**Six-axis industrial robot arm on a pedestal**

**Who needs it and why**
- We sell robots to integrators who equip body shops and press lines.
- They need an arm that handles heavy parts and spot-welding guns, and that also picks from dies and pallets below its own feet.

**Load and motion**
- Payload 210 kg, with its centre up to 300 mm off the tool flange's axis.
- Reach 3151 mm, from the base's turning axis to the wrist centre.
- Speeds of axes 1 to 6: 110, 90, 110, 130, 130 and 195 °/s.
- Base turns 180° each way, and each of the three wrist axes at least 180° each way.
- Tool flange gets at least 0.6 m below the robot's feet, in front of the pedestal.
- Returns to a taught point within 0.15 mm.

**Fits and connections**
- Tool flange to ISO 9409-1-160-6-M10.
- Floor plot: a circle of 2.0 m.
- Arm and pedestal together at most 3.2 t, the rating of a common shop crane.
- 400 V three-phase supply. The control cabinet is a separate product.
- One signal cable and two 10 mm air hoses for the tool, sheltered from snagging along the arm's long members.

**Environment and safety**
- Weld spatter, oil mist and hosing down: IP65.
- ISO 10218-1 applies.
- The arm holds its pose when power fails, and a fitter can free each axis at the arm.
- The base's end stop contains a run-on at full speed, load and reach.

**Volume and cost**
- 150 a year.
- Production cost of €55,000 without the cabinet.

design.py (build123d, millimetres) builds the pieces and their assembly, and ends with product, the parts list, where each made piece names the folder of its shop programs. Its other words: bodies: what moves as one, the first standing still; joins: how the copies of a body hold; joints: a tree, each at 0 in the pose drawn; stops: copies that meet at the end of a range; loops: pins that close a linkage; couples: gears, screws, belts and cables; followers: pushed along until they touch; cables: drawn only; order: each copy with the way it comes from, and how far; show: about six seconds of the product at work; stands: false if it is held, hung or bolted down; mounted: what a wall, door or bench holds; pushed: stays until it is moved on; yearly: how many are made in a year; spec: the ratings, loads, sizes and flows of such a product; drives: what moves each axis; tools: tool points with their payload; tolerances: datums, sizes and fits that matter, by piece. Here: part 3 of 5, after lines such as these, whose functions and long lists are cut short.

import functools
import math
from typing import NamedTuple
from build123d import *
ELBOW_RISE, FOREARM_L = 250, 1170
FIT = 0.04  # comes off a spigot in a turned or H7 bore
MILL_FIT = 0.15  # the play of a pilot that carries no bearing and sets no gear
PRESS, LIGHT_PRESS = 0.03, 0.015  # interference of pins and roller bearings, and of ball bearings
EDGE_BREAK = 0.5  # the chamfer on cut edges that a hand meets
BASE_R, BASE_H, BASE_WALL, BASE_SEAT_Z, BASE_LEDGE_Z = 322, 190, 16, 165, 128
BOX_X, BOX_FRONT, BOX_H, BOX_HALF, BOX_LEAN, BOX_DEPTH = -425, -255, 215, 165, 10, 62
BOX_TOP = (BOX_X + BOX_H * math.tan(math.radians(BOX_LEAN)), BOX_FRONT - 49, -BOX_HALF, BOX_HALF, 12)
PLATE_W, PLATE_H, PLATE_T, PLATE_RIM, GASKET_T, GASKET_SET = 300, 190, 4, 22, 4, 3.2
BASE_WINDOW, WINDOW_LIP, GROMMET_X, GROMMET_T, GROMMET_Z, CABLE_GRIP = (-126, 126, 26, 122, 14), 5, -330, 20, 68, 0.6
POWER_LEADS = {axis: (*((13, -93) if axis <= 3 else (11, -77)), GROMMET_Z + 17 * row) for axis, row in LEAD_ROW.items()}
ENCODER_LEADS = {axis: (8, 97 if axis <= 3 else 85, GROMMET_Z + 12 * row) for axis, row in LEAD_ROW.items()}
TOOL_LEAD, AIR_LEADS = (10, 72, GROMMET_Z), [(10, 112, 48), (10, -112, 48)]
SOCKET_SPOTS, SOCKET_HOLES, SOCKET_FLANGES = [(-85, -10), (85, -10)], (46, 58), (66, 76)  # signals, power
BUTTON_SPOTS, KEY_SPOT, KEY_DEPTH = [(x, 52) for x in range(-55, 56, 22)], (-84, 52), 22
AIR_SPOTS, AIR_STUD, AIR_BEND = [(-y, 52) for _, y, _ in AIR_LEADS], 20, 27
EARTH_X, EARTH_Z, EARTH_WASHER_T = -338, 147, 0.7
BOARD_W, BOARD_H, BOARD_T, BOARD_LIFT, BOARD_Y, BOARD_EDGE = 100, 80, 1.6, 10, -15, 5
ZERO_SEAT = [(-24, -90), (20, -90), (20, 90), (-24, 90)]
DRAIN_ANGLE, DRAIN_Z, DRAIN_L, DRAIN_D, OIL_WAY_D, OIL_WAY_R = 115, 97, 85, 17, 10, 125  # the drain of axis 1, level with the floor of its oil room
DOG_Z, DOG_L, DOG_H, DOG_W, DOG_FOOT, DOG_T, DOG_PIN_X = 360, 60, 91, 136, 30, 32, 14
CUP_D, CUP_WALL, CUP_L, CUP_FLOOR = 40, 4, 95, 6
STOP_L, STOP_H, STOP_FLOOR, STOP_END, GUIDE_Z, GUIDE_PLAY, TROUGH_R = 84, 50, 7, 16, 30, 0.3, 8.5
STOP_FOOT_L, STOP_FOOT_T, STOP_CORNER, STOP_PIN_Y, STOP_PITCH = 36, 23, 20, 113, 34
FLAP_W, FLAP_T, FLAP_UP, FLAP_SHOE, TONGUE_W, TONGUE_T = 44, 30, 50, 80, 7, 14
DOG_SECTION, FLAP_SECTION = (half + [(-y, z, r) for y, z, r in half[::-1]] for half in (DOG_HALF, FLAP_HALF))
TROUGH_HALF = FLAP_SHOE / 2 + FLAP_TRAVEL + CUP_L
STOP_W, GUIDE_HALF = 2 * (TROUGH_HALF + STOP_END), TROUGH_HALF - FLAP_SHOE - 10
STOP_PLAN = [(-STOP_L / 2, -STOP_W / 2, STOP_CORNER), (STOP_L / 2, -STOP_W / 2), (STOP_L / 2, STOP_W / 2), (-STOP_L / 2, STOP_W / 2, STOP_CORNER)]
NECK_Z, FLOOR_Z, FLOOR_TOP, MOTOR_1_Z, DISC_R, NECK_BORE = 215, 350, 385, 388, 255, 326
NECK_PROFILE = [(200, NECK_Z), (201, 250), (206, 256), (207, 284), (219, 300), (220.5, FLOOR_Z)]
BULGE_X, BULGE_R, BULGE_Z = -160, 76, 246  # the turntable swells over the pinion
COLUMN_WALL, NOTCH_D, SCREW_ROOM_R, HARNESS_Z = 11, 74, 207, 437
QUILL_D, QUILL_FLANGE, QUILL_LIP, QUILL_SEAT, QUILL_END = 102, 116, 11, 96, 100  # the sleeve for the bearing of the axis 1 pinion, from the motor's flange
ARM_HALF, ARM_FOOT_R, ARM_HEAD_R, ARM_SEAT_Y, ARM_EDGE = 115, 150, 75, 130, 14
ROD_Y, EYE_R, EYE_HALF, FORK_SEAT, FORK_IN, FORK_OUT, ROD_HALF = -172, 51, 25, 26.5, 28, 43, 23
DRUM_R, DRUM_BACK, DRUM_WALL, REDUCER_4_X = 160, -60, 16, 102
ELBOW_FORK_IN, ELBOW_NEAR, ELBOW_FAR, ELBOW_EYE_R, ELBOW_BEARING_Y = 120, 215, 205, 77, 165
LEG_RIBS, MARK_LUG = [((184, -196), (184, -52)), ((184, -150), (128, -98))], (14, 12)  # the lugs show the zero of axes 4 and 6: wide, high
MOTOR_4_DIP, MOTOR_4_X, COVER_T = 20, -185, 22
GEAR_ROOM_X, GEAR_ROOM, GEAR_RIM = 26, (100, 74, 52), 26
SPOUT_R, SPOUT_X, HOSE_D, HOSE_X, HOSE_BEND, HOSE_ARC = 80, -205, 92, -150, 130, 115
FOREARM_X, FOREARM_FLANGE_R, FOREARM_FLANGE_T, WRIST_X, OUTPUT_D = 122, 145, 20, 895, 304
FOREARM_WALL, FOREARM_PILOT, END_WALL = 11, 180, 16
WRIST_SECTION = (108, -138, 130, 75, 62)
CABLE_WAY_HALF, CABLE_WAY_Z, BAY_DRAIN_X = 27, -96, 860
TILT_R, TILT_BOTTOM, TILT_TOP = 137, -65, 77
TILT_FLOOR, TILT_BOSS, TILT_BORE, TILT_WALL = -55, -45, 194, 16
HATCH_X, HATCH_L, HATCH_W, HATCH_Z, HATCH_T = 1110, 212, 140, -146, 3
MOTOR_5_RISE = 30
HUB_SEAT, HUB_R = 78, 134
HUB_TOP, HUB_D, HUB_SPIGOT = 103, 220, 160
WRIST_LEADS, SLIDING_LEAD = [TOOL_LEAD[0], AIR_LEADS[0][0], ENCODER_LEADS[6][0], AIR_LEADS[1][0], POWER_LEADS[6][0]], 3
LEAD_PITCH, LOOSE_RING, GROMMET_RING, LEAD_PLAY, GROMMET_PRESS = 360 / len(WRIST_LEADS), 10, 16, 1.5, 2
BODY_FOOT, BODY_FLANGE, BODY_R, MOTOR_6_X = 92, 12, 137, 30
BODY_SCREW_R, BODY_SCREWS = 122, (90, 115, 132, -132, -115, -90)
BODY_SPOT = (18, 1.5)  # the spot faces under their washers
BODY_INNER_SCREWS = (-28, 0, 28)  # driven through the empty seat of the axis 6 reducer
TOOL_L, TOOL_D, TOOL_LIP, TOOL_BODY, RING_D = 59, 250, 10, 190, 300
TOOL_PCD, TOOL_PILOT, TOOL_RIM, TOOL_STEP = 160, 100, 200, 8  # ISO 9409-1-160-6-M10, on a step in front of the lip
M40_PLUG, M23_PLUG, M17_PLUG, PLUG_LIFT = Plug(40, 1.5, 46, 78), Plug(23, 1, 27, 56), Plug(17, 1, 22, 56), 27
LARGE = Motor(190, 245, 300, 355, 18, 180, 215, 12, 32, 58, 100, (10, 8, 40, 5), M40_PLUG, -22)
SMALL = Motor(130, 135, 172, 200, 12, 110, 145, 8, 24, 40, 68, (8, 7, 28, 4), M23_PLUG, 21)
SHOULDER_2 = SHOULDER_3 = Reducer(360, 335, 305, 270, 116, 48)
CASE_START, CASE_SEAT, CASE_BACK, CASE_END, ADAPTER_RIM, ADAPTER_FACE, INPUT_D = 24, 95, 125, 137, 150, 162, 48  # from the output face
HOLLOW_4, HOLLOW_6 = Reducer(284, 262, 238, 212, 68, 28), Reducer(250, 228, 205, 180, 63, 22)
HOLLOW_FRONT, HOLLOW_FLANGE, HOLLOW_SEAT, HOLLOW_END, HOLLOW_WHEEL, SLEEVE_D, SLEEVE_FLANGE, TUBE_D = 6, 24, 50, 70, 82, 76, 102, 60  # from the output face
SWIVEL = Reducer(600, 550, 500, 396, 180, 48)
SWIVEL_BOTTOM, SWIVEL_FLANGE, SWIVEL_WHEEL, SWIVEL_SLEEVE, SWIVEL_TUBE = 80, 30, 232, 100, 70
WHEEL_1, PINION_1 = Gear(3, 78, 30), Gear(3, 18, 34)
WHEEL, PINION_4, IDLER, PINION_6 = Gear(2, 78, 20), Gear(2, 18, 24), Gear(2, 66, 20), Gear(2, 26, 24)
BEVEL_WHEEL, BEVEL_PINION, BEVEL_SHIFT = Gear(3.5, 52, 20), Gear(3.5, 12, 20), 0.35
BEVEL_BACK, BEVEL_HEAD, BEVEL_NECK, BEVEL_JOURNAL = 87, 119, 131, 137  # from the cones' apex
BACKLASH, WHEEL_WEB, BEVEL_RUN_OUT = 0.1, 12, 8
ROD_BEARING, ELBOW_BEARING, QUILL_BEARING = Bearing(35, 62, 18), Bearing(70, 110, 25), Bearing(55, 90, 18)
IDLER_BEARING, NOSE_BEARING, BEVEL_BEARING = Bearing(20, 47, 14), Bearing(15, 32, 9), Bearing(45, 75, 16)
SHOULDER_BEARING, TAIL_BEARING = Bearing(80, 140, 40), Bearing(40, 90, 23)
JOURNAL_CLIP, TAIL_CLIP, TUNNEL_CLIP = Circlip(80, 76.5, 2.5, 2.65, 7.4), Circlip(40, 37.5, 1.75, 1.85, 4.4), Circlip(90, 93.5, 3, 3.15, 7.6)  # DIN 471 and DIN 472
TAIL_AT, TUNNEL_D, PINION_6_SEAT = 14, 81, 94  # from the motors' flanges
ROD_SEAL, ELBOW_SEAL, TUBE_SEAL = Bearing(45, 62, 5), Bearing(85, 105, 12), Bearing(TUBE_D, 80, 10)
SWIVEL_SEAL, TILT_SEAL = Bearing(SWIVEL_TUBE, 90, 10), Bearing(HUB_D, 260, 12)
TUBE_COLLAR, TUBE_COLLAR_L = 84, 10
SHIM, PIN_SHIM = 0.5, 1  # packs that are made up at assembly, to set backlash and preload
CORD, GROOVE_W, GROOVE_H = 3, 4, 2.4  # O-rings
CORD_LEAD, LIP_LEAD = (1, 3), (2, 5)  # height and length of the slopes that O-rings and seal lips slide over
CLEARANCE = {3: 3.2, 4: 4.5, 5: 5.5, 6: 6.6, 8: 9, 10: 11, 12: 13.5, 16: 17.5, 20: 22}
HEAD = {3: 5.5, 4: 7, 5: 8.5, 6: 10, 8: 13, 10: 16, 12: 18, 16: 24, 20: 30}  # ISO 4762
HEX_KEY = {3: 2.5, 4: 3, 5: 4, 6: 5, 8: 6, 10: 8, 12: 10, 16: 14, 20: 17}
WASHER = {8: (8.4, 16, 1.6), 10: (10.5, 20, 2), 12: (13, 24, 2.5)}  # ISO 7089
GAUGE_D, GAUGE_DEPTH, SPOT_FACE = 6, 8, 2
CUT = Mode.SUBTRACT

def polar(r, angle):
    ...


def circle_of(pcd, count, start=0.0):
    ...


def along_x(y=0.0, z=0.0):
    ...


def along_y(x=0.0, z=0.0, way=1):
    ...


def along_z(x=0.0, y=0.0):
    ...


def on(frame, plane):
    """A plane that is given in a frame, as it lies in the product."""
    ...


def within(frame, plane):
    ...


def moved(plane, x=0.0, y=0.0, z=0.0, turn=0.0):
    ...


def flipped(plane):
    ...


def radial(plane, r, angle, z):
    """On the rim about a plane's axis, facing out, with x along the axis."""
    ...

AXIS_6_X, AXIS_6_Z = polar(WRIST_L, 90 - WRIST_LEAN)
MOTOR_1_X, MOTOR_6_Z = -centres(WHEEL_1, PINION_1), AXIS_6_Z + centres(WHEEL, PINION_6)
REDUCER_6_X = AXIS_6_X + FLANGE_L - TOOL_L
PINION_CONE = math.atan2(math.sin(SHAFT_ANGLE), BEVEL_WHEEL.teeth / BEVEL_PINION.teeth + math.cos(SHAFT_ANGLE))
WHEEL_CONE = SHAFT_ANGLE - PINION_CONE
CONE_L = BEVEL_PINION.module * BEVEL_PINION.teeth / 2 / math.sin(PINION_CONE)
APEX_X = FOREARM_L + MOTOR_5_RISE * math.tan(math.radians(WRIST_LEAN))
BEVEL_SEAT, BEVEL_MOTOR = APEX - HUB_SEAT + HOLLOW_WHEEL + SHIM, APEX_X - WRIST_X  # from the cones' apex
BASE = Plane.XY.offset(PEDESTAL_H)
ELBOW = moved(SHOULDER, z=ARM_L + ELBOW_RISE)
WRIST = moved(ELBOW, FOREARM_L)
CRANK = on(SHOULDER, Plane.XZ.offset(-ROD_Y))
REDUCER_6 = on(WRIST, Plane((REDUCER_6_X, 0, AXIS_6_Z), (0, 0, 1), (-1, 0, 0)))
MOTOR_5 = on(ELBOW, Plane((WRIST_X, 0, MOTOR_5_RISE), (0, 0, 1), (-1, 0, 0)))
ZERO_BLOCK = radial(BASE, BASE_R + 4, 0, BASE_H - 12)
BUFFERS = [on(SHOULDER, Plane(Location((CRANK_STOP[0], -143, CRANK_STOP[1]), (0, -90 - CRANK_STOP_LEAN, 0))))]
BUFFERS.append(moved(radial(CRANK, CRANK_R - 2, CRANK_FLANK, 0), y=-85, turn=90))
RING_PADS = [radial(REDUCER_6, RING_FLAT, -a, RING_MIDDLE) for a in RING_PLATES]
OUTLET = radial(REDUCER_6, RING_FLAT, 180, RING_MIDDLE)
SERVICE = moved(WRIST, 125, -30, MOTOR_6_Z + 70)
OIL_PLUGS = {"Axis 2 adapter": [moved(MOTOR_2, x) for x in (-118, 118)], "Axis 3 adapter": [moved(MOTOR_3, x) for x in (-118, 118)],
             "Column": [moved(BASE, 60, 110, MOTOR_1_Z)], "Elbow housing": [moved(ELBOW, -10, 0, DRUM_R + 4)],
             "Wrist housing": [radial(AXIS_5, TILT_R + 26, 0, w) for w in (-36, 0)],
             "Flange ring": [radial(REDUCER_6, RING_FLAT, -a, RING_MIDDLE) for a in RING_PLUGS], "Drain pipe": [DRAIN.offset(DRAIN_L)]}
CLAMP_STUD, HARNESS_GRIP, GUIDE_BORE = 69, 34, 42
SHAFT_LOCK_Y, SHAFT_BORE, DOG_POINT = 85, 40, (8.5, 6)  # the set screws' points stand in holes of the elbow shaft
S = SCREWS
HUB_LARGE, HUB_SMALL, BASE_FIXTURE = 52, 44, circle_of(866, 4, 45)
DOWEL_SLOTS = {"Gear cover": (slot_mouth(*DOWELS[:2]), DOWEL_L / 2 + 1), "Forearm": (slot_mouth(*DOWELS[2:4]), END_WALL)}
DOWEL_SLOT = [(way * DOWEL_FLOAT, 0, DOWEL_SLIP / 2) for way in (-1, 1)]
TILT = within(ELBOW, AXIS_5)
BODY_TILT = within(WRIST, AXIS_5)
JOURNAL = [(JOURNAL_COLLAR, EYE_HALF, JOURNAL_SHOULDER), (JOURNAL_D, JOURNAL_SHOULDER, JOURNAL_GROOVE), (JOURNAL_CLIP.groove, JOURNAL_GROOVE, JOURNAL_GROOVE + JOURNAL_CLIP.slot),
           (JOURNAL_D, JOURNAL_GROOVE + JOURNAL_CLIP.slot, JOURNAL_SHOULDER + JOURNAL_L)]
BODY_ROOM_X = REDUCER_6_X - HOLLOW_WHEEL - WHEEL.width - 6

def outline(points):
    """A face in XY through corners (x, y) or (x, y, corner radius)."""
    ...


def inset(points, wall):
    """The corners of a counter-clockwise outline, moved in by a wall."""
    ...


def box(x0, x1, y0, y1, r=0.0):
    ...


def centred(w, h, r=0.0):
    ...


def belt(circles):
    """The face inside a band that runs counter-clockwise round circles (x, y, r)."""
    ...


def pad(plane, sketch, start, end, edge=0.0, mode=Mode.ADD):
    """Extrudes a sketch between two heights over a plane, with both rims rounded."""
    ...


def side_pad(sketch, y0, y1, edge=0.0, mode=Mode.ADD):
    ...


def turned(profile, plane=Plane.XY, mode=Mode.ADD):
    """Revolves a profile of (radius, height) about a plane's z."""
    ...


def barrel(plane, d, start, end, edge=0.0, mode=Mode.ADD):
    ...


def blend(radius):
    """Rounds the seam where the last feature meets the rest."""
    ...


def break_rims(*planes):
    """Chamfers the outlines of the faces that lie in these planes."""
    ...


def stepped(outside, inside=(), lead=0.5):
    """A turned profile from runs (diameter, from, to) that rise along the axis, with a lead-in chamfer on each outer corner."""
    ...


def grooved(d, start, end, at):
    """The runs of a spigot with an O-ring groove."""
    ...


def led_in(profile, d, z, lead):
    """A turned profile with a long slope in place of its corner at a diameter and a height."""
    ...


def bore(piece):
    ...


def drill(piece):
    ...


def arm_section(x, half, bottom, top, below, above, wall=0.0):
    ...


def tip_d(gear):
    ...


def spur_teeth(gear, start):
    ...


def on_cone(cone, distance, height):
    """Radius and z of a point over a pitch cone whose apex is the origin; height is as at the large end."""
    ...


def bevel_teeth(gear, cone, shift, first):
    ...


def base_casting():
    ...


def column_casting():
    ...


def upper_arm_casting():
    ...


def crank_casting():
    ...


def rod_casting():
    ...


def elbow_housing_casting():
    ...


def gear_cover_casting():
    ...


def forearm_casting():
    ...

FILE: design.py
@functools.cache
def wrist_housing_casting():
    motor, seat, shoulder = along_x(0, MOTOR_5_RISE), APEX_X - BEVEL_JOURNAL, TILT_TOP - 16
    with BuildPart() as room:  # the cable way under the drum
        extrude(arm_section(WRIST_X + 38, *WRIST_SECTION, FOREARM_WALL), FOREARM_L - WRIST_X - 21, dir=(1, 0, 0))
        pad(along_z(HATCH_X), centred(HATCH_L - 36, HATCH_W - 40, 30), HATCH_Z, -60)
        pad(along_x(), box(-CABLE_WAY_HALF, CABLE_WAY_HALF, CABLE_WAY_Z, -42, 25), WRIST_X, WRIST_X + 48)
        barrel(TILT, 2 * TILT_R - 4, TILT_BOTTOM, 300, mode=CUT)
        pad(TILT, centred(600, 400), shoulder - FOREARM_WALL, 300, mode=CUT)
        turned([(0, WRIST_X), (TUNNEL_D / 2 + FOREARM_WALL, WRIST_X), (TUNNEL_D / 2 + FOREARM_WALL, seat - 30), (49, seat - 15), (49, seat + 30), (0, seat + 30)], motor, CUT)
    with BuildPart() as housing:
        extrude(arm_section(WRIST_X, *WRIST_SECTION), FOREARM_L - WRIST_X + 30, dir=(1, 0, 0))
        fillet(housing.faces().sort_by(Axis.X)[-1].edges(), 12)
        chamfer(housing.faces().sort_by(Axis.X)[0].edges(), 3)  # the seam to the forearm
        pad(TILT, centred(600, 400), shoulder, 300, mode=CUT)
        turned([(0, TILT_BOTTOM), (TILT_R, TILT_BOTTOM, 14), (TILT_R, TILT_TOP - 22), (TILT_R + 3, TILT_TOP - 19), (TILT_R + 3, TILT_TOP), (0, TILT_TOP)], TILT)
        blend(6)
        pad(along_z(HATCH_X), centred(HATCH_L, HATCH_W, 45), HATCH_Z, -90)
        blend(5)
        pad(radial(TILT, TILT_R, 0, -6), centred(88, 56, 14), -12, 26)
        blend(12)
        add(room.part, mode=CUT)
        # The gear room with the boss for the tube's seal, and the pinion's tunnel, which tapers into its bearing's seat
        turned([(0, TILT_BOTTOM - 1), (34, TILT_BOTTOM - 1), (34, TILT_BOSS), (49, TILT_BOSS), (50, TILT_FLOOR, 3), (TILT_BORE / 2, TILT_FLOOR, 6), (TILT_BORE / 2, TILT_TOP), (0, TILT_TOP)], TILT, CUT)
        with BuildPart(mode=CUT):
            barrel(TILT, 2 * (TILT_R - TILT_WALL), TILT_FLOOR, -2, 10)
            barrel(TILT, TILT_BORE - 30, TILT_BOTTOM, 0, mode=CUT)
            pad(TILT, box(-TILT_R, 0, -52, 52), TILT_BOTTOM, 0, mode=CUT)
        turned([(0, WRIST_X), (TUNNEL_D / 2, WRIST_X), (TUNNEL_D / 2, seat - 26), (34, seat - 14), (34, seat + 4), (28, seat + 9), (28, seat + 52), (0, seat + 52)], motor, CUT)
    return housing.part

@functools.cache
def wrist_body_casting():
    axis, motor, front, journal = along_x(0, AXIS_6_Z), along_x(0, MOTOR_6_Z), REDUCER_6_X - HOLLOW_FRONT, MOTOR_6_X + PINION_6_SEAT
    seat, wells = BODY_FOOT + BODY_FLANGE, [moved(BODY_TILT, *polar(BODY_SCREW_R, angle)) for angle in BODY_INNER_SCREWS]
    with BuildPart() as room:  # the cable way from axis 5 to axis 6
        turned([(0, 114), (88, 114, 8), (80, 150, 16), (0, 150)], BODY_TILT)
        side_pad([(-60, 157), (12, 128), (130, 90), (130, 196), (-60, 196)], -46, 46, 10)
        side_pad(box(-100, BODY_ROOM_X - 15, 0, 300), -150, 150, mode=Mode.INTERSECT)
        pad(along_x(), [(-30, 112), (-30, 184), (-72, 184), (-72, 230), (-102, 230), (-102, 128, 20)], 84, 121)
    with BuildPart() as body:
        turned([(0, 112), (104, 112, 20), (BODY_R - 6, 152, 30), (BODY_R - 6, 190), (BODY_R, 196), (BODY_R, front), (0, front)], moved(axis, turn=80))
        turned([(0, BODY_FOOT), (108, BODY_FOOT), (80, 205, 20), (0, 205)], BODY_TILT)
        blend(6)
        turned([(0, BODY_FOOT), (HUB_R, BODY_FOOT), (HUB_R, seat, 2), (111, seat, 6), (100, seat + 12), (0, seat + 12)], BODY_TILT)
        for well in wells:
            barrel(well, BODY_SPOT[0] + 12, BODY_FOOT, seat + 45)
        side_pad([(MOTOR_6_X + 4, 168, 10), (MOTOR_6_X + 4, 300), (-100, 300), (-100, 168)], -150, 150, mode=CUT)
        loft([motor.offset(x) * outline(box(-half, half, -110, top, r)) for x, half, top, r in ((MOTOR_6_X + 4, 66, 66, 22), (145, 66, 66, 30), (185, 50, 24, 30))], ruled=True)
        pad(motor, centred(SMALL.square, SMALL.square, 21), MOTOR_6_X, MOTOR_6_X + 6)
        pad(within(WRIST, SERVICE), centred(36, 56, 5), -24, 0)
        pad(radial(axis, BODY_R - 6, 118, 188), centred(30, MARK_LUG[0]), -6, MARK_LUG[1] + 2, 2)
        for angle in (0, 180):  # a rib along each side
            pad(radial(axis, BODY_R, angle, 162), centred(76, 16), -33, -1, 3)
        # The pocket that the leads of the last motor drop into
        side_pad(box(76, 130, 106, 214, 8), -40, -112, 5)
        add(room.part, mode=CUT)
        barrel(BODY_TILT, HUB_SPIGOT - 8, BODY_FOOT, 118, mode=CUT)
        for well in wells:
            barrel(well, BODY_SPOT[0], seat, seat + 100, mode=CUT)
        barrel(axis, HOLLOW_6.pilot + 3, REDUCER_6_X - HOLLOW_FRONT - HOLLOW_END - 2, REDUCER_6_X - HOLLOW_SEAT - 14.5, mode=CUT)  # run-out behind the reducer's pilot
        turned([(0, BODY_ROOM_X - 20), (34, BODY_ROOM_X - 20), (34, BODY_ROOM_X), (88, BODY_ROOM_X, 4), (96, front), (0, front)], axis, CUT)
        turned([(0, MOTOR_6_X), (48, MOTOR_6_X), (46, journal - 32, 10), (34, journal - 15), (32, journal + 6), (32, BODY_ROOM_X + 31, 5), (0, BODY_ROOM_X + 31)], motor, CUT)
    return body.part


def machined(piece, casting, *open_faces):
    with BuildPart() as link:
        add(casting)
        if open_faces:
            break_rims(*open_faces)
        bore(piece)
        drill(piece)
        if piece in DOWEL_SLOTS:
            mouth, depth = DOWEL_SLOTS[piece]
            pad(mouth, belt(DOWEL_SLOT), -depth, 0, mode=CUT)
    return link.part


def make_base():
    with BuildPart() as base:
        add(machined("Base", base_casting()))
        with BuildPart(mode=CUT):  # the broken edge of the stop's pad
            pad(Plane.XY, inset(box(*BOX_TOP), -2), BOX_H - 1, BOX_H)
            extrude(Pos(0, 0, BOX_H - 1) * outline(inset(box(*BOX_TOP), EDGE_BREAK - 1)), 1, taper=45, mode=CUT)
        pad(within(BASE, ZERO_BLOCK), ZERO_SEAT, 0, 10, mode=CUT)
    return base.part


def make_column():
    return machined("Column", column_casting(), Plane.XY.offset(MOTOR_1_Z))


def make_upper_arm():
    return machined("Upper arm", upper_arm_casting())


def make_crank():
    with BuildPart() as crank:
        add(machined("Crank", crank_casting()))
        turned(stepped(JOURNAL, lead=0), flipped(Plane.XY))
        chamfer(crank.faces().sort_by(Axis.Z)[0].edges(), 1)
        pad(on(within(CRANK, BUFFERS[1]), Plane.XZ), belt([(-30, 10, 10), (30, 10, 10)]), -EYE_HALF, EYE_HALF, mode=CUT)  # the buffer's seat
    return crank.part


def make_rod():
    return machined("Rod", rod_casting())


def make_elbow_housing():
    return machined("Elbow housing", elbow_housing_casting())


def make_gear_cover():
    return machined("Gear cover", gear_cover_casting())


def make_forearm():
    return machined("Forearm", forearm_casting(), along_x().offset(FOREARM_X), along_x().offset(WRIST_X))


def make_wrist_housing():
    with BuildPart() as housing:
        add(machined("Wrist housing", wrist_housing_casting()))
        barrel(within(ELBOW, MOTOR_5), TUNNEL_CLIP.groove, -TAIL_AT, TUNNEL_CLIP.slot - TAIL_AT, mode=CUT)
    return housing.part


def make_wrist_body():
    with BuildPart() as body:
        add(machined("Wrist body", wrist_body_casting()))
        with BuildPart(mode=CUT):
            for x, y in S["Wrist body screw"].spots:
                barrel(moved(BODY_TILT, x, y, BODY_FOOT + BODY_FLANGE), BODY_SPOT[0], -BODY_SPOT[1], 10)
    return body.part


# ================================================================ Turned pieces
def adapter_profile(size):
    ring = stepped([(size.flange, CASE_BACK, ADAPTER_RIM), (272, ADAPTER_RIM, ADAPTER_FACE)], [(size.pilot, CASE_BACK, CASE_END + 1), (LARGE.pilot, CASE_END + 1, ADAPTER_FACE)], 1)
    return led_in(ring, size.pilot, CASE_BACK, CORD_LEAD)


def pinion_profile(gear, motor, hub, reach, nose=(), journal=()):
    """From the teeth to the hub on the motor's shaft; the neck lets the hob run out."""
    neck, hub_end = gear.module * (gear.teeth - 3), -motor.shaft_l - 22
    neck_end, hub_start = (journal[0][1], journal[-1][2]) if journal else (hub_end, hub_end)
    runs = [*nose, (tip_d(gear), -reach, gear.width - reach), (min(neck, 36), gear.width - reach, neck_end), *journal, (hub, hub_start, -5)]
    return stepped(runs, [(0, runs[0][1], hub_end + 14), (motor.shaft, hub_end + 14, -5)])


def tube_profile(length):
    return led_in(stepped([*grooved(TUBE_COLLAR, 0, TUBE_COLLAR_L, TUBE_COLLAR_L / 2), (TUBE_D, TUBE_COLLAR_L, length)], [(TUBE_D - 8, 0, length)]), TUBE_D, length, LIP_LEAD)


def cap_profile(face, crown):
    reach = face + 3 - ELBOW_BEARING_Y - ELBOW_BEARING.width
    r = (ELBOW_BEARING.outside - MILL_FIT) / 2
    return [(0, -4), (r - 7, -4), (r - 7, -reach), (r - 0.5, -reach), (r, 0.5 - reach), (r, 0), (ELBOW_EYE_R - 3, 0), (ELBOW_EYE_R - 3, 5), (ELBOW_EYE_R - 4, 6), *crown]


PINION_1_REACH = MOTOR_1_Z - SWIVEL_WHEEL + 2
PINION_4_REACH = REDUCER_4_X - HOLLOW_WHEEL + 2 - MOTOR_4_X
PINION_6_REACH = REDUCER_6_X - HOLLOW_WHEEL + 2 - MOTOR_6_X
NOSE_AT = GEAR_ROOM_X - MOTOR_4_X
IDLER_GAP, IDLER_PLAY = 4, 0.4
IDLER_END = IDLER_GAP + 2 * IDLER_BEARING.width + 2
IDLER_PIN_L = GEAR_ROOM_X - DRUM_BACK
SHAFT_D, SHAFT_HALF = ELBOW_BEARING.bore - 0.02, ELBOW_BEARING_Y + ELBOW_BEARING.width  # ground to g6, so that the cones slide when the preload is set
ROD_STACK = 2 + ROD_BEARING.width
WHEEL_TIP, PINION_TIP = BEVEL_WHEEL.module * (1 - BEVEL_SHIFT), BEVEL_PINION.module * (1 + BEVEL_SHIFT)
SMALL_END, JOURNAL_R, QUILL_JOURNAL = CONE_L - BEVEL_WHEEL.width, (BEVEL_BEARING.bore + LIGHT_PRESS) / 2, QUILL_BEARING.bore + LIGHT_PRESS
TAIL_D, TAIL_GROOVES = TAIL_BEARING.bore + LIGHT_PRESS, (TAIL_AT - TAIL_CLIP.thickness, TAIL_AT + TAIL_BEARING.width + TAIL_CLIP.thickness - TAIL_CLIP.slot)
TAIL_STEPS = [6, *(z + side for z in TAIL_GROOVES for side in (0, TAIL_CLIP.slot)), SMALL.shaft_l + 4]
TAIL = [(TAIL_CLIP.groove if k % 2 else TAIL_D, *ends) for k, ends in enumerate(zip(TAIL_STEPS, TAIL_STEPS[1:]))]
# Profiles of (radius, z)
PROFILES = {
    "Turntable": [(NECK_BORE / 2, NECK_Z + 1), (NECK_BORE / 2 + 1, NECK_Z), *NECK_PROFILE, (NECK_BORE / 2 + 1, FLOOR_Z), (NECK_BORE / 2, FLOOR_Z - 1)],
    "Tube flange": stepped([(138, SWIVEL_BOTTOM - 6, SWIVEL_BOTTOM), *grooved(SWIVEL_SLEEVE + 1, SWIVEL_BOTTOM, SWIVEL_BOTTOM + 12, SWIVEL_BOTTOM + 6)], [(SWIVEL_TUBE - 3, SWIVEL_BOTTOM - 6, SWIVEL_BOTTOM + 12)]),
    "Axis 1 cable tube": led_in(stepped([(SWIVEL_TUBE - 3 + 2 * PRESS, SWIVEL_BOTTOM - 6, SWIVEL_BOTTOM + 12), (SWIVEL_TUBE, SWIVEL_BOTTOM + 12, MOTOR_1_Z + 4)],
                                        [(SWIVEL_TUBE - 10, SWIVEL_BOTTOM - 6, MOTOR_1_Z + 4)]), SWIVEL_TUBE, MOTOR_1_Z + 4, LIP_LEAD),
    "Axis 1 wheel": stepped([(tip_d(WHEEL_1), 0, WHEEL_1.width)], [(SWIVEL_SLEEVE, 0, WHEEL_1.width)]),
    "Axis 1 pinion": pinion_profile(PINION_1, LARGE, HUB_LARGE, PINION_1_REACH, journal=[(tip_d(PINION_1), -QUILL_END, -QUILL_SEAT), (QUILL_JOURNAL, -QUILL_SEAT, QUILL_BEARING.width + 1 - QUILL_SEAT)]),
    "Pinion sleeve": stepped([(QUILL_D - 1, -QUILL_END, FLOOR_Z - MOTOR_1_Z), (QUILL_D + 2 * PRESS, FLOOR_Z - MOTOR_1_Z, -QUILL_LIP), (QUILL_FLANGE, -QUILL_LIP, -5)],
                             [(QUILL_BEARING.outside - 7, -QUILL_END, -QUILL_SEAT), (QUILL_BEARING.outside, -QUILL_SEAT, 22 - QUILL_SEAT), (QUILL_BEARING.outside + 3, 22 - QUILL_SEAT, -5)]),
    "Axis 2 adapter": adapter_profile(SHOULDER_2),
    "Axis 3 adapter": adapter_profile(SHOULDER_3),
    "Crush cup": stepped([(CUP_D, -CUP_L, 0)], [(CUP_D - 2 * CUP_WALL, -CUP_L, -CUP_FLOOR), (0, -CUP_FLOOR, 0)]),
    "Rod pin": stepped([(ROD_BEARING.bore - 0.02, PIN_SHIM - FORK_OUT, ROD_STACK), (ROD_SEAL.bore - 0.02, ROD_STACK, FORK_OUT + 2)]),
    "Rod spacer": stepped([(ROD_SEAL.bore, -FORK_SEAT, -ROD_STACK)], [(ROD_BEARING.bore + 0.1, -FORK_SEAT, -ROD_STACK)]),
    "Rod pin washer": [(5.5, 0), (25, 0), (25, 7), (24, 8), (11.2, 8), (5.5, 2.3)],
    "Elbow shaft": stepped([(SHAFT_D, -SHAFT_HALF, SHAFT_HALF)], [(SHAFT_BORE, -SHAFT_HALF, SHAFT_HALF)], 1),
    "Elbow spacer": stepped([(ELBOW_SEAL.bore, ARM_HALF + 2, ELBOW_BEARING_Y)], [(ELBOW_BEARING.bore + 0.1, ARM_HALF + 2, ELBOW_BEARING_Y)], 1),
    "Domed cap": cap_profile(ELBOW_NEAR, [(58, 6), (52, 22), (42, 30), (0, 30)]),
    "Flat cap": cap_profile(ELBOW_FAR - SHIM, [(0, 6)]),
    "Wrist wheel": stepped([(tip_d(WHEEL), 0, WHEEL.width)], [(SLEEVE_D, 0, WHEEL.width)]),
    "Idler gear": stepped([(60, IDLER_GAP, 6), (tip_d(IDLER), 6, 6 + IDLER.width), (60, 6 + IDLER.width, IDLER_END)],
                          [(IDLER_BEARING.outside - LIGHT_PRESS, IDLER_GAP, IDLER_GAP + IDLER_BEARING.width), (41, IDLER_GAP + IDLER_BEARING.width, IDLER_END - IDLER_BEARING.width), (IDLER_BEARING.outside - LIGHT_PRESS, IDLER_END - IDLER_BEARING.width, IDLER_END)]),
    "Idler pin": stepped([(IDLER_BEARING.bore - 0.02, -16, IDLER_END), (27, IDLER_END, IDLER_PIN_L - IDLER_PLAY), (IDLER_BEARING.bore - FIT, IDLER_PIN_L - IDLER_PLAY, IDLER_PIN_L + 12)]),
    "Idler spacer": stepped([(27, -SPOT_FACE, IDLER_GAP)], [(IDLER_BEARING.bore + 0.25, -SPOT_FACE, IDLER_GAP)]),
    "Axis 4 pinion": pinion_profile(PINION_4, SMALL, HUB_SMALL, PINION_4_REACH, [(NOSE_BEARING.bore - 0.02, -NOSE_AT - NOSE_BEARING.width, -PINION_4_REACH)]),
    "Axis 6 pinion": pinion_profile(PINION_6, SMALL, HUB_SMALL, PINION_6_REACH, journal=[(51, -PINION_6_SEAT - 4, -PINION_6_SEAT), (2 * JOURNAL_R, -PINION_6_SEAT, BEVEL_BEARING.width + 1 - PINION_6_SEAT)]),
    "Axis 4 cable tube": tube_profile(REDUCER_4_X - DRUM_BACK + COVER_T),
    "Axis 5 cable tube": tube_profile(HUB_SEAT - TILT_BOTTOM),
    "Axis 6 cable tube": tube_profile(REDUCER_6_X - BODY_ROOM_X + 13),
    "Output flange": stepped([(FOREARM_PILOT - MILL_FIT, -25, REDUCER_4_X - FOREARM_X), (OUTPUT_D, REDUCER_4_X - FOREARM_X, 4)], [(TUBE_D, -25, 0), (HOLLOW_4.carrier, 0, 4)], 1),
    "Tilt hub": stepped([(HUB_D, TILT_TOP - TILT_SEAL.width, HUB_SEAT), (2 * HUB_R, HUB_SEAT, BODY_FOOT), (HUB_SPIGOT - FIT, BODY_FOOT, HUB_TOP)],
                        [(HOLLOW_6.pilot + 2, TILT_TOP - TILT_SEAL.width, HUB_SEAT - 6), (HOLLOW_6.carrier, HUB_SEAT - 6, HUB_SEAT), (TUBE_D, HUB_SEAT, HUB_TOP)], 1),
    "Bevel wheel": [(53, -BEVEL_BACK), (84, -BEVEL_BACK), (84, 2 - BEVEL_BACK), on_cone(WHEEL_CONE, CONE_L, WHEEL_TIP), on_cone(WHEEL_CONE, SMALL_END, WHEEL_TIP), (66, on_cone(WHEEL_CONE, SMALL_END, WHEEL_TIP)[1]), (56, -BEVEL_SEAT),
                    (SLEEVE_D / 2 + 1, -BEVEL_SEAT), (SLEEVE_D / 2, -BEVEL_SEAT - 1), (SLEEVE_D / 2, SHIM - BEVEL_SEAT - WHEEL_WEB), (53, SHIM - BEVEL_SEAT - WHEEL_WEB)],
    "Bevel pinion": [*((r, z - BEVEL_MOTOR) for r, z in ((0, SMALL.shaft_l + 8), (SMALL.shaft / 2, SMALL.shaft_l + 8), (SMALL.shaft / 2, 6), (SMALL.shaft / 2 + 1, 5), (TAIL_D / 2 - 1, 5),
                                                         *((d / 2, z) for d, *ends in TAIL for z in ends), (HUB_SMALL / 2, TAIL[-1][2] + 2))),
                     (HUB_SMALL / 2, -BEVEL_JOURNAL - 19), (JOURNAL_R, -BEVEL_JOURNAL - 17), (JOURNAL_R, -BEVEL_JOURNAL), (25, -BEVEL_JOURNAL), (25, -BEVEL_NECK), (17, -BEVEL_NECK), (17, -BEVEL_HEAD),
                     (on_cone(PINION_CONE, CONE_L, PINION_TIP)[0], -BEVEL_HEAD), on_cone(PINION_CONE, CONE_L, PINION_TIP), on_cone(PINION_CONE, SMALL_END, PINION_TIP), (0, on_cone(PINION_CONE, SMALL_END, PINION_TIP)[1])],
    "Tool flange": stepped([(TOOL_RIM, -TOOL_L - TOOL_STEP, -TOOL_L), (TOOL_D, -TOOL_L, TOOL_LIP - TOOL_L), (TOOL_BODY - MILL_FIT, TOOL_LIP - TOOL_L, 4)],
                           [(TOOL_PILOT, -TOOL_L - TOOL_STEP, 12 - TOOL_L - TOOL_STEP), (TUBE_D, 12 - TOOL_L - TOOL_STEP, 0), (HOLLOW_6.carrier, 0, 4)], 1),
    "Flange ring": [(TOOL_BODY / 2, TOOL_LIP - TOOL_L + 1), (TOOL_BODY / 2 + 1, TOOL_LIP - TOOL_L), (TOOL_D / 2 + 2, TOOL_LIP - TOOL_L), (TOOL_D / 2 + 2, 3 - TOOL_L), (RING_D / 2 - 5, 3 - TOOL_L), (RING_D / 2, 8 - TOOL_L),
                    (RING_D / 2, 2), (RING_D / 2 - 2, 4), (TOOL_BODY / 2, 4)],
}
TEETH = {"Axis 1 wheel": (WHEEL_1, 0), "Wrist wheel": (WHEEL, 0), "Idler gear": (IDLER, 6),
         "Axis 1 pinion": (PINION_1, -PINION_1_REACH), "Axis 4 pinion": (PINION_4, -PINION_4_REACH), "Axis 6 pinion": (PINION_6, -PINION_6_REACH)}


def key_top(motor):
    return motor.shaft / 2 + motor.key[1] - motor.key[3]


def keyway(motor, start):  # DIN 6885
    pad(Plane.XY, box(0, key_top(motor) + 0.3, -motor.key[0] / 2, motor.key[0] / 2), start, start + motor.shaft_l, mode=CUT)


def turned_piece(piece, keyed_to=None):
    with BuildPart() as part:
        turned(PROFILES[piece])
        if piece in TEETH:
            spur_teeth(*TEETH[piece])
        if keyed_to:
            keyway(keyed_to, -keyed_to.shaft_l)
        drill(piece)
    return part.part


def pinion_notch():
    """The turntable's room for the axis 1 pinion and its sleeve."""
    step = MOTOR_1_Z - QUILL_END - 3
    with BuildPart() as notch:
        turned(stepped([(NOTCH_D, NECK_Z - 10, step), (QUILL_D + 4, step, MOTOR_1_Z)], lead=0), along_z(MOTOR_1_X))
    return notch.part


def pinion_bulge():
    with BuildPart() as bulge:
        turned([(0, BULGE_Z), (BULGE_R - 4, BULGE_Z, 12), (BULGE_R, FLOOR_Z), (0, FLOOR_Z)], along_z(BULGE_X))
        barrel(Plane.XY, NECK_BORE + 20, NECK_Z, FLOOR_Z, mode=CUT)
    return bulge.part


def make_turntable():
    with BuildPart() as neck:
        add(turned_piece("Turntable"))
        add(pinion_bulge())
        add(pinion_notch(), mode=CUT)
    return neck.part


def make_axis_1_cable_tube():
    return turned_piece("Axis 1 cable tube")


def make_tube_flange():
    return turned_piece("Tube flange")


def make_axis_1_wheel():
    return turned_piece("Axis 1 wheel")


def make_axis_1_pinion():
    return turned_piece("Axis 1 pinion", LARGE)


def make_pinion_sleeve():
    return turned_piece("Pinion sleeve")


def make_axis_2_adapter():
    return turned_piece("Axis 2 adapter")


def make_axis_3_adapter():
    return turned_piece("Axis 3 adapter")


def make_rod_pin():
    return turned_piece("Rod pin")


def make_rod_spacer():
    return turned_piece("Rod spacer")


def make_rod_pin_washer():
    return turned_piece("Rod pin washer")


def make_elbow_shaft():
    return turned_piece("Elbow shaft")


def make_elbow_spacer():
    return turned_piece("Elbow spacer")


def make_domed_cap():
    return turned_piece("Domed cap")


def make_flat_cap():
    return turned_piece("Flat cap")


def make_wrist_wheel():
    return turned_piece("Wrist wheel")


def make_idler_gear():
    return turned_piece("Idler gear")


def make_idler_pin():
    return turned_piece("Idler pin")


def make_idler_spacer():
    return turned_piece("Idler spacer")


def make_axis_4_pinion():
    return turned_piece("Axis 4 pinion", SMALL)


def make_axis_6_pinion():
    return turned_piece("Axis 6 pinion", SMALL)


def make_axis_4_cable_tube():
    return turned_piece("Axis 4 cable tube")


def make_axis_5_cable_tube():
    return turned_piece("Axis 5 cable tube")


def make_axis_6_cable_tube():
    return turned_piece("Axis 6 cable tube")


def make_output_flange():
    return turned_piece("Output flange")


def make_tilt_hub():
    return turned_piece("Tilt hub")


def make_tool_flange():
    return turned_piece("Tool flange")


def make_bevel_wheel():
    with BuildPart() as wheel:
        add(turned_piece("Bevel wheel"))
        bevel_teeth(BEVEL_WHEEL, WHEEL_CONE, -BEVEL_SHIFT, 0.5)
    return wheel.part


def make_bevel_pinion():
    with BuildPart() as pinion:
        add(turned_piece("Bevel pinion"))
        bevel_teeth(BEVEL_PINION, PINION_CONE, BEVEL_SHIFT, 0)
        keyway(SMALL, -BEVEL_MOTOR)
    return pinion.part


def make_flange_ring():
    with BuildPart() as ring:
        turned(PROFILES["Flange ring"], moved(Plane.XY, turn=45))
        for flat in (*RING_PADS, *OIL_PLUGS["Flange ring"], OUTLET):
            pad(within(REDUCER_6, flat), centred(100, 100), 0, 10, mode=CUT)
        drill("Flange ring")
    return ring.part


# ================================================================ Plates and blocks
def plate(piece, sketch, thickness, openings=()):
    with BuildPart() as part:
        pad(Plane.XY, sketch, 0, thickness)
        for opening in openings:
            pad(Plane.XY, opening, 0, thickness, mode=CUT)
        drill(piece)
    return part.part


def make_connector_plate():
    with BuildPart() as panel:
        pad(Plane.XY, centred(PLATE_W, PLATE_H, 10), 0, PLATE_T)
        for spot, d in zip(SOCKET_SPOTS, SOCKET_HOLES):
            barrel(along_z(*spot), d, 0, PLATE_T, mode=CUT)
        drill("Connector plate")
    return panel.part


def make_panel_gasket():
    return plate("Panel gasket", centred(PLATE_W, PLATE_H, 10), GASKET_T, [centred(PLATE_W - 2 * PLATE_RIM, PLATE_H - 2 * PLATE_RIM, 14)])


def make_harness_grommet():
    """Each lead is laid through a slit into a tight hole of its own; the base's window squeezes the slits shut."""
    with BuildPart() as grommet:
        pad(Plane.XY, inset(box(*BASE_WINDOW), -2), 0, GROMMET_T)
        for d, y, z in (*POWER_LEADS.values(), *ENCODER_LEADS.values(), TOOL_LEAD, *AIR_LEADS):
            barrel(along_z(y, z), d - CABLE_GRIP, 0, GROMMET_T, mode=CUT)
            pad(Plane.XY, box(y - 0.1, y + 0.1, 0, z), 0, GROMMET_T, mode=CUT)
    return grommet.part


def make_hub_grommet():
    """It grips the leads in the tilt hub and keeps their twist off the wrist's plugs and tight bends; the hose that goes on through axis 6 slides in its hole."""
    with BuildPart() as grommet:
        barrel(Plane.XY, TUBE_D + GROMMET_PRESS, 0, GROMMET_T)
        for k, d in enumerate(WRIST_LEADS):
            spoke = moved(Plane.XY, turn=180 - LEAD_PITCH * k)
            barrel(moved(spoke, GROMMET_RING), d + LEAD_PLAY if k == SLIDING_LEAD else d - CABLE_GRIP, 0, GROMMET_T, mode=CUT)
            pad(spoke, box(GROMMET_RING, TUBE_D, -0.1, 0.1), 0, GROMMET_T, mode=CUT)
    return grommet.part


def make_bevel_shim():
    with BuildPart() as shim:
        turned(box(SLEEVE_D / 2 + 0.3, SLEEVE_FLANGE / 2, 0, SHIM))
        drill("Bevel shim")
    return shim.part


def make_brake_board():
    return plate("Brake board", centred(BOARD_W, BOARD_H), BOARD_T)


def make_hatch_cover():
    return plate("Hatch cover", centred(HATCH_L, HATCH_W, 45), HATCH_T)


def make_blanking_plate():
    return plate("Blanking plate", centred(34, 52, 4), 2)


def make_stop_block():
    """A trough with a groove in each wall and a foot along its outer side; the flap is dropped in at one of its wide ends."""
    # It stands on the connector box, whose roof is too thin to mill the trough into
    narrow, wide = FLAP_W + 2 * GUIDE_PLAY, FLAP_W + 2 * (TONGUE_W + 1)
    with BuildPart() as block:
        pad(Plane.XY, box(-STOP_L / 2 - STOP_FOOT_L, STOP_L / 2, -STOP_W / 2, STOP_W / 2), 0, STOP_FOOT_T)
        pad(Plane.XY, STOP_PLAN, STOP_FOOT_T, STOP_H)
        pad(Plane.XY, centred(narrow, 2 * (GUIDE_HALF + TROUGH_R)), STOP_FLOOR, STOP_H, mode=CUT)
        pad(Plane.XY.offset(GUIDE_Z), centred(wide, 2 * (GUIDE_HALF + TROUGH_R)), -TONGUE_T / 2 - 0.05, TONGUE_T / 2 + GUIDE_PLAY, mode=CUT)
        for way in (1, -1):
            pad(along_z(0, way * (TROUGH_HALF + GUIDE_HALF) / 2), centred(wide, TROUGH_HALF - GUIDE_HALF, TROUGH_R), STOP_FLOOR, STOP_H, mode=CUT)
        drill("Stop block")
    return block.part


def make_stop_flap():
    # It ends below the column's floor, which has to pass over it
    with BuildPart() as flap:
        pad(Plane.XY, FLAP_SECTION, -FLAP_W / 2, FLAP_W / 2)
        pad(Plane.XY, centred(FLAP_SHOE, TONGUE_T), -FLAP_W / 2 - TONGUE_W, FLAP_W / 2 + TONGUE_W)
    return flap.part


def make_crush_cup():
    return turned_piece("Crush cup")


def make_stop_dog():
    with BuildPart() as dog:
        pad(along_x(), DOG_SECTION, -DOG_L / 2, DOG_L / 2)
        drill("Stop dog")
    return dog.part


def make_zero_block():
    return plate("Zero block", box(-22, 38, -62, 62), 25)


# ================================================================ Bought parts
@functools.cache
def make_cap_screw(size, length):
    with BuildPart() as screw:
        r, head = size / 2, HEAD[size] / 2
        turned([(0, -length), (r - 0.5, -length), (r, 0.5 - length), (r, 0), (head, 0), (head, 0.9 * size), (head - 0.1 * size, size), (0, size)])
        pad(Plane.XY, circle_of(HEX_KEY[size] / math.cos(math.pi / 6), 6), 0.45 * size, size, mode=CUT)
    return screw.part


def socket_headed(profile, key, depth):
    with BuildPart() as screw:
        turned(profile)
        top = max(z for _, z in profile)
        pad(Plane.XY, circle_of(key / math.cos(math.pi / 6), 6), top - depth, top, mode=CUT)
    return screw.part


def make_rod_pin_screw():
    return socket_headed([(0, -25), (4, -25), (5, -24), (5, -6.2), (11.2, 0), (0, 0)], 6, 4)


def make_set_screw(size, length):
    return socket_headed(stepped([(size, -length, 0)]), size / 2, length / 3)


def make_shaft_set_screw():
    return socket_headed(stepped([(DOG_POINT[0], -30, DOG_POINT[1] - 30), (12, DOG_POINT[1] - 30, 0)]), 6, 8)


def make_oil_plug():
    return socket_headed(stepped([(12, -10, 0), (17, 0, 3)]), 6, 6)


def revolved(profile):
    with BuildPart() as part:
        turned(profile)
    return part.part


def make_dowel(d, length):
    return revolved(stepped([(d, 0, length)], lead=d / 10))


def make_shim(bore, outside, thickness):
    return revolved(box(bore / 2 + 0.1, outside / 2 - 0.1, 0, thickness))


def make_coupling_nut():
    with BuildPart() as nut:
        pad(Plane.XY, circle_of(18 / math.cos(math.pi / 6), 6), 0, 6)
        barrel(Plane.XY, 12, 0, 6, mode=CUT)
    return nut.part


def make_harness_clamp(grip):  # its two halves, their screws and the lining are one solid
    with BuildPart() as clamp:
        turned(box(grip / 2, grip / 2 + 5, -10, 10), along_x())
        turned(stepped([(8, -CLAMP_STUD, -40), (13, -40, -grip / 2 - 2)]))
    return clamp.part


def make_washer(size):
    bore, outside, thickness = WASHER[size]
    return revolved(box(bore / 2, outside / 2, 0, thickness))


def make_circlip(clip):  # its width is even and its eyes are left off
    free_edge = clip.groove / 2 + math.copysign(clip.width, clip.seat - clip.groove)
    with BuildPart() as ring:
        revolve(Plane.XZ * outline(box(*sorted((clip.groove / 2, free_edge)), 0, clip.thickness)), Axis.Z, 335)
    return ring.part

def make_drain_pipe():
    with BuildPart() as pipe:
        turned(stepped([(12, -10, 0), (DRAIN_D - 1, 0, DRAIN_L - 12)]))
        pad(Plane.XY, circle_of(DRAIN_D / math.cos(math.pi / 6), 6), DRAIN_L - 13, DRAIN_L)
        turned(stepped([(8, -10, DRAIN_L - 13), (12, DRAIN_L - 13, DRAIN_L)], lead=0), mode=CUT)
    return pipe.part


def make_o_ring(seat):
    with BuildPart() as ring:
        Torus((round(seat - 2 * GROOVE_H) + CORD) / 2, CORD / 2)
    return ring.part


def make_lip_seal(size):
    """Its closed back lies on z = 0, and its open side faces the oil."""
    r0, r1, w = size.bore / 2, size.outside / 2, size.width
    return revolved([(r0 + 1, 0), (r1, 0), (r1, w), (r1 - 2, w), (r1 - 2, w / 4), (r0 + 2.5, w / 4), (r0 + 2.5, 0.9 * w), (r0, 0.9 * w), (r0, 0.5 * w)])


def make_bearing_ring(size, inner):
    """The inner ring with its track, or the outer ring with its balls and shields."""
    r0, r1, w, gap = size.bore / 2, size.outside / 2, size.width, 0 if inner else 0.03
    race, side = r0 + 0.32 * (r1 - r0) + gap, 10 * gap
    track = [(race, side), (race, w / 4), (race - w / 10, w / 2), (race, 3 * w / 4), (race, w - side)]
    return revolved([*track, (r0, w), (r0, 0)] if inner else [*track, (r1 - 4, w - side), (r1 - 4, w), (r1, w), (r1, 0), (r1 - 4, 0), (r1 - 4, side)])


def make_tapered_ring(size, cone):
    """The cone with its rollers, wide at z = 0, or the cup."""
    r0, r1, w = size.bore / 2, size.outside / 2, size.width
    wide, narrow, lip = r1 - 3, r1 - 3 - w / 4, w / 6
    if cone:
        return revolved([(r0, 0), (wide - 2, 0), (wide, lip), (narrow, w - 1), (r0, w - 1)])
    return revolved([(wide + 0.03, lip), (r1, lip), (r1, w), (narrow + 0.03, w), (narrow + 0.03, w - 1)])


def octagon(square, corner):
    a, b = square / 2, square / 2 - corner
    return [(a, -b, 3), (a, b, 3), (b, a, 3), (-b, a, 3), (-a, b, 3), (-a, -b, 3), (-b, -a, 3), (b, -a, 3)]


def motor_corner(m):
    """What comes off each corner, so that the flange's screws can be reached."""
    return m.square - (m.pcd / 2 - HEAD[m.screw] / 2 - 2) * math.sqrt(2)


def make_motor_stator(m):
    a, n = m.square / 2 - 3, m.pcd / math.sqrt(8) - HEAD[m.screw] / 2 - 3
    fluted = [(s * x, s * y, r) for s in (1, -1) for x, y, r in ((a, -n, 3), (a, n, 3), (n, n, 8), (n, a, 3), (-n, a, 3), (-n, n, 8))]
    with BuildPart() as stator:
        pad(Plane.XY, octagon(m.square, m.square / 14), 0, m.flange)
        pad(Plane.XY, fluted, m.flange, m.stator)
        turned(stepped([(m.pilot - FIT, -4, 0)]))
        turned(stepped([(m.shaft + 6.1, -4, 30), (m.rotor + 2, 30, m.stator)], lead=0), mode=CUT)
        drill("Large motor stator" if m is LARGE else "Small motor stator")
    return stator.part


def motor_sockets(m):
    """The angled sockets for power and encoder: x, y and the plug that each takes."""
    return [(m.square / 2 + PLUG_LIFT, way * m.plug_y, plug) for way, plug in ((1, m.plug), (-1, M17_PLUG))]


def make_motor_brake(m):
    with BuildPart() as brake:
        pad(Plane.XY, octagon(m.square, motor_corner(m)), m.stator, m.brake)
        for x, y, plug in motor_sockets(m):
            half = plug.thread / 2 + 4
            pad(Plane.XY, box(m.square / 2 - 14, x + half, y - half, y + half, 8), m.brake - 28, m.brake - 2)
            barrel(along_z(x, y), plug.thread, m.brake - 28, m.brake - 15, mode=CUT)
        turned(stepped([(m.shaft + 0.1, m.stator, m.stator + 16), (m.rotor + 2, m.stator + 16, m.brake)], lead=0), mode=CUT)
    return brake.part


def make_motor_encoder(m):
    with BuildPart() as encoder:
        pad(Plane.XY, octagon(m.square - 4, motor_corner(m) - 1), m.brake, m.length)
        fillet(encoder.faces().sort_by(Axis.Z)[-1].edges(), 2.5)
        barrel(Plane.XY, 58, m.brake, m.length - 6, mode=CUT)
    return encoder.part


def key_seat(m):
    return Plane((m.shaft / 2 - m.key[3], 0, -m.shaft_l / 2 - 2), (0, 0, 1), (1, 0, 0)), centred(m.key[2], m.key[0], m.key[0] / 2)


def make_motor_rotor(m):
    """Shaft, magnet drum, brake disc and code disc."""
    with BuildPart() as rotor:
        turned(stepped([(m.shaft - 0.02, -m.shaft_l, -4), (m.shaft + 6, -4, 30.1), (m.rotor, 30.1, m.stator - 0.1), (m.shaft, m.stator - 0.1, m.stator + 20),
                        (m.rotor - 4, m.stator + 20, m.stator + 28), (12, m.stator + 28, m.brake + 8), (50, m.brake + 8, m.brake + 12)]))
        pad(*key_seat(m), 0, 10, mode=CUT)
    return rotor.part


def make_key(m):
    with BuildPart() as key:
        pad(*key_seat(m), 0, m.key[1])
    return key.part


def make_motor_plug(plug):  # only its coupling nut turns; nut, keyed insert and shell are one solid
    return revolved(stepped([(plug.thread, -10, 0), (plug.nut, 0, 18), (plug.thread + 1, 18, plug.length - 10), (plug.thread - 3, plug.length - 10, plug.length)]))


def main_bearings(d, start, end, gap):
    a, b = start + (end - start) / 3, end - (end - start) / 4
    return [(d + 2 * gap, start, a - gap), (d + 12 + 2 * gap, a - gap, b + gap), (d + 2 * gap, b + gap, end)]


def lengthened(runs, start, end):
    return [(runs[0][0], start, runs[0][2]), *runs[1:-1], (runs[-1][0], runs[-1][1], end)]


def planets(size, sun, face, width):
    """The three spur gears on a reducer's eccentric shafts."""
    for x, y in circle_of(sun + 2 * size.planet_r + 0.4, 3):
        turned(stepped([(size.planet_r * 0.7, face - 1, face + 2), (2 * size.planet_r, face + 2, face + 2 + width), (size.planet_r * 0.6, face + 2 + width, face + 4 + width)], lead=0), along_z(x, y))


def make_shoulder_case(size, piece):
    with BuildPart() as case:
        turned(stepped([(size.pilot - FIT, CASE_START, CASE_SEAT), (size.flange, CASE_SEAT, CASE_BACK), *grooved(size.pilot, CASE_BACK, CASE_END, CASE_BACK + 6)],
                       lengthened(main_bearings(size.carrier - FIT, 0, 112, 0.05), CASE_START, CASE_END), 0))
        drill(piece)
    return case.part


def make_shoulder_carrier(size, piece):
    with BuildPart() as carrier:
        turned(stepped(main_bearings(size.carrier - FIT, 0, 112, 0), [(INPUT_D + 4, 0, 112)], 0))
        planets(size, INPUT_D, 112, 12)
        for spot in circle_of(INPUT_D + 2 * size.planet_r, 3):
            barrel(along_z(*spot), 52, 0, 10, mode=CUT)
        drill(piece)
    return carrier.part


def make_input_gear():  # it comes bored, keyed and tapped for the motor's shaft; its teeth are left off
    with BuildPart() as gear:
        turned(stepped([(INPUT_D, -LARGE.shaft_l, -32), (HUB_LARGE, -32, -7), (LARGE.shaft + 4, -7, -4.1)], [(LARGE.shaft, -LARGE.shaft_l, -4.1)]))
        keyway(LARGE, -LARGE.shaft_l)
        drill("Axis 2 input gear")
    return gear.part


def make_axis_1_reducer_case():
    top = BASE_SEAT_Z + SWIVEL_FLANGE
    with BuildPart() as case:
        turned(stepped([(SWIVEL.pilot - 2 * FIT, SWIVEL_BOTTOM + 6, BASE_SEAT_Z), (SWIVEL.flange, BASE_SEAT_Z, top)], lengthened(main_bearings(SWIVEL.carrier, SWIVEL_BOTTOM, NECK_Z, 0.05), SWIVEL_BOTTOM + 6, top), 0))
        drill("Axis 1 reducer case")
    return case.part


def make_axis_1_reducer_carrier():
    floor = NECK_Z - 24
    with BuildPart() as carrier:
        body = stepped([*main_bearings(SWIVEL.carrier, SWIVEL_BOTTOM, NECK_Z, 0), (NECK_BORE - FIT, NECK_Z, NECK_Z + 5)],
                       [(SWIVEL_SLEEVE + 1, SWIVEL_BOTTOM, 130), *main_bearings(SWIVEL_SLEEVE, 130, floor, 0.05), (300, floor, NECK_Z + 5)], 0)
        turned(led_in(body, SWIVEL_SLEEVE + 1, SWIVEL_BOTTOM, CORD_LEAD))
        planets(SWIVEL, SWIVEL_SLEEVE, floor, 18)
        turned(box(SWIVEL.carrier / 2 - 6, SWIVEL.carrier / 2, DRAIN_Z - 6, DRAIN_Z + 6), mode=CUT)
        for angle in range(60, 360, 120):
            barrel(along_z(*polar(OIL_WAY_R, angle)), OIL_WAY_D - 1, DRAIN_Z, floor, mode=CUT)
            barrel(radial(Plane.XY, 0, angle, DRAIN_Z), OIL_WAY_D, 0, SWIVEL.carrier / 2, mode=CUT)
        drill("Axis 1 reducer carrier")
    return carrier.part


def make_axis_1_centre_gear():
    with BuildPart() as gear:
        turned(stepped([*lengthened(main_bearings(SWIVEL_SLEEVE, 130, NECK_Z - 24, 0), 130, SWIVEL_WHEEL - 11), (140, SWIVEL_WHEEL - 11, SWIVEL_WHEEL), (SWIVEL_SLEEVE - FIT, SWIVEL_WHEEL, SWIVEL_WHEEL + 8)],
                       [(SWIVEL_TUBE + 6, 130, SWIVEL_WHEEL + 8)], 0))
        drill("Axis 1 centre gear")
    return gear.part


def make_wrist_reducer_case(size, piece):
    with BuildPart() as case:
        turned(stepped([(size.pilot - 1, HOLLOW_FRONT + 2, HOLLOW_FLANGE), (size.flange, HOLLOW_FLANGE, HOLLOW_SEAT), *grooved(size.pilot, HOLLOW_SEAT, HOLLOW_END, HOLLOW_SEAT + 10)],
                       lengthened(main_bearings(size.carrier - FIT, 0, 58, 0.05), HOLLOW_FRONT + 2, HOLLOW_END), 0))
        drill(piece)
    return case.part


def make_wrist_reducer_carrier(size, piece):
    with BuildPart() as carrier:
        body = stepped(main_bearings(size.carrier - FIT, 0, 58, 0), [(TUBE_COLLAR, 0, TUBE_COLLAR_L), *lengthened(main_bearings(SLEEVE_D, 20, 58, 0.05), TUBE_COLLAR_L, 58)], 0)
        turned(led_in(body, TUBE_COLLAR, 0, CORD_LEAD))
        planets(size, SLEEVE_D, 58, 8)
        drill(piece)
    return carrier.part


def make_wrist_centre_gear(piece):
    with BuildPart() as gear:
        turned(stepped([*lengthened(main_bearings(SLEEVE_D, 20, 58, 0), 20, HOLLOW_WHEEL - 10), (SLEEVE_FLANGE, HOLLOW_WHEEL - 10, HOLLOW_WHEEL), (SLEEVE_D - FIT, HOLLOW_WHEEL, HOLLOW_WHEEL + 6)], [(TUBE_D + 4, 20, HOLLOW_WHEEL + 6)], 0))
        drill(piece)
    return gear.part


def make_hose():
    with BuildPart() as hose:
        with BuildSketch(along_x().offset(HOSE_X)) as wall:
            Circle(HOSE_D / 2)
            Circle(HOSE_D / 2 - 5, mode=CUT)
        revolve(axis=Axis((HOSE_X, 0, -HOSE_BEND), (0, -1, 0)), revolution_arc=HOSE_ARC)
        extrude(wall.sketch, 30, dir=(1, 0, 0))
        turned(box(HOSE_D / 2 - 2, HOSE_D, HOSE_X + 9.5, HOSE_X + 22.5), along_x(), CUT)  # the cuff's groove for the set screw
    return hose.part


def make_outlet():
    with BuildPart() as outlet:
        turned(stepped([(25, -11, 0), (56, 0, 12), (50, 12, 56)]))
        barrel(Plane((0, 0, 58), (1, 0, 0), (0, -1, 0)), 70, -36, 36, 10)
        barrel(Plane.XY, 18, -11, 58, mode=CUT)
        barrel(Plane((0, 0, 58), (1, 0, 0), (0, -1, 0)), 40, -14, 36, mode=CUT)
    return outlet.part


def make_socket(piece, k):
    d = SOCKET_HOLES[k]
    with BuildPart() as socket:
        pad(Plane.XY, centred(SOCKET_FLANGES[k], SOCKET_FLANGES[k], 6), 0, 5)
        turned(stepped([(d - 1, -22, 0), (d + 6, 0, 40), (d + 16, 40, 62), (d + 8, 62, 100)], [(0, -22, 80), (d - 2, 80, 100)], 1))
        drill(piece)
    return socket.part


def make_air_coupling():
    return revolved(stepped([(12, -AIR_STUD, 0), (22, 0, 10), (16, 10, 40), (24, 40, 66)], [(7, -AIR_STUD, 66)]))


def make_hose_elbow():
    """It seals on the end of the coupling's stud, and the hose is pushed into its collet."""
    stud_end, outlet = AIR_STUD - PLATE_T, along_y(0, AIR_BEND)
    with BuildPart() as elbow:
        turned(stepped([(19, stud_end - 8, AIR_BEND + 10)], [(12, stud_end - 8, stud_end), (7, stud_end, AIR_BEND + 4), (0, AIR_BEND + 4, AIR_BEND + 10)]))
        barrel(outlet, 17, 4, 28)
        turned(stepped([(6.5, 0, 12), (10, 12, 28)], lead=0), outlet, CUT)
    return elbow.part


def make_button():
    """Its cap lies 5 below the rim of its guard collar."""
    with BuildPart() as button:
        turned(stepped([(12, -13, 0), (19, 0, 11)], [(0, -13, 3), (16, 3, 11)]))
        barrel(Plane.XY, 10, 3, 6)
    return button.part


def make_key_switch():
    with BuildPart() as switch:
        turned(stepped([(16, -KEY_DEPTH, 0), (20, 0, 4), (14, 4, 7)]))
        pad(Plane.XY, centred(2, 8), -6, 7, mode=CUT)
    return switch.part


def make_board_post():
    with BuildPart() as post:
        pad(Plane.XY, circle_of(6.3, 6), -BOARD_LIFT, 0)
        barrel(Plane.XY, 3, -BOARD_LIFT - PLATE_T, -BOARD_LIFT)
        barrel(Plane.XY, 3, -7, 0, mode=CUT)
    return post.part


def make_buffer(piece, size):  # its steel back plate is one solid with it
    return plate(piece, centred(*size[:2], 5), size[2])


def make_cable_clamp():
    with BuildPart() as clamp:
        pad(Plane.XY, centred(30, 50, 3), 0, 26)
        for y, (d, _, _) in ((-13, POWER_LEADS[3]), (13, ENCODER_LEADS[3])):
            barrel(along_x(y, 13), d - CABLE_GRIP, -20, 20, mode=CUT)
        drill("Cable clamp")
    return clamp.part


def make_service_socket():
    with BuildPart() as socket:
        pad(Plane.XY, centred(30, 50, 3), 0, 26)
        for y in (-13, 13):
            barrel(along_x(y, 13), 10, -15, -7, mode=CUT)
            barrel(along_x(y, 13), 12, 5, 15, mode=CUT)
        barrel(along_x(13, 13), 6, -7, 5, mode=CUT)  # the air passage
        drill("Service socket")
    return socket.part


def make_earth_washer():
    return revolved(box(3.2, 5.5, 0, EARTH_WASHER_T))


def make_earth_lug():
    with BuildPart() as lug:
        pad(Plane.XY, belt([(0, 0, 7), (20, 0, 4)]), 0, 1.5)
        barrel(along_x(0, 3.5), 6, 14, 26)
        barrel(Plane.XY, CLEARANCE[6], 0, 2, mode=CUT)
    return lug.part
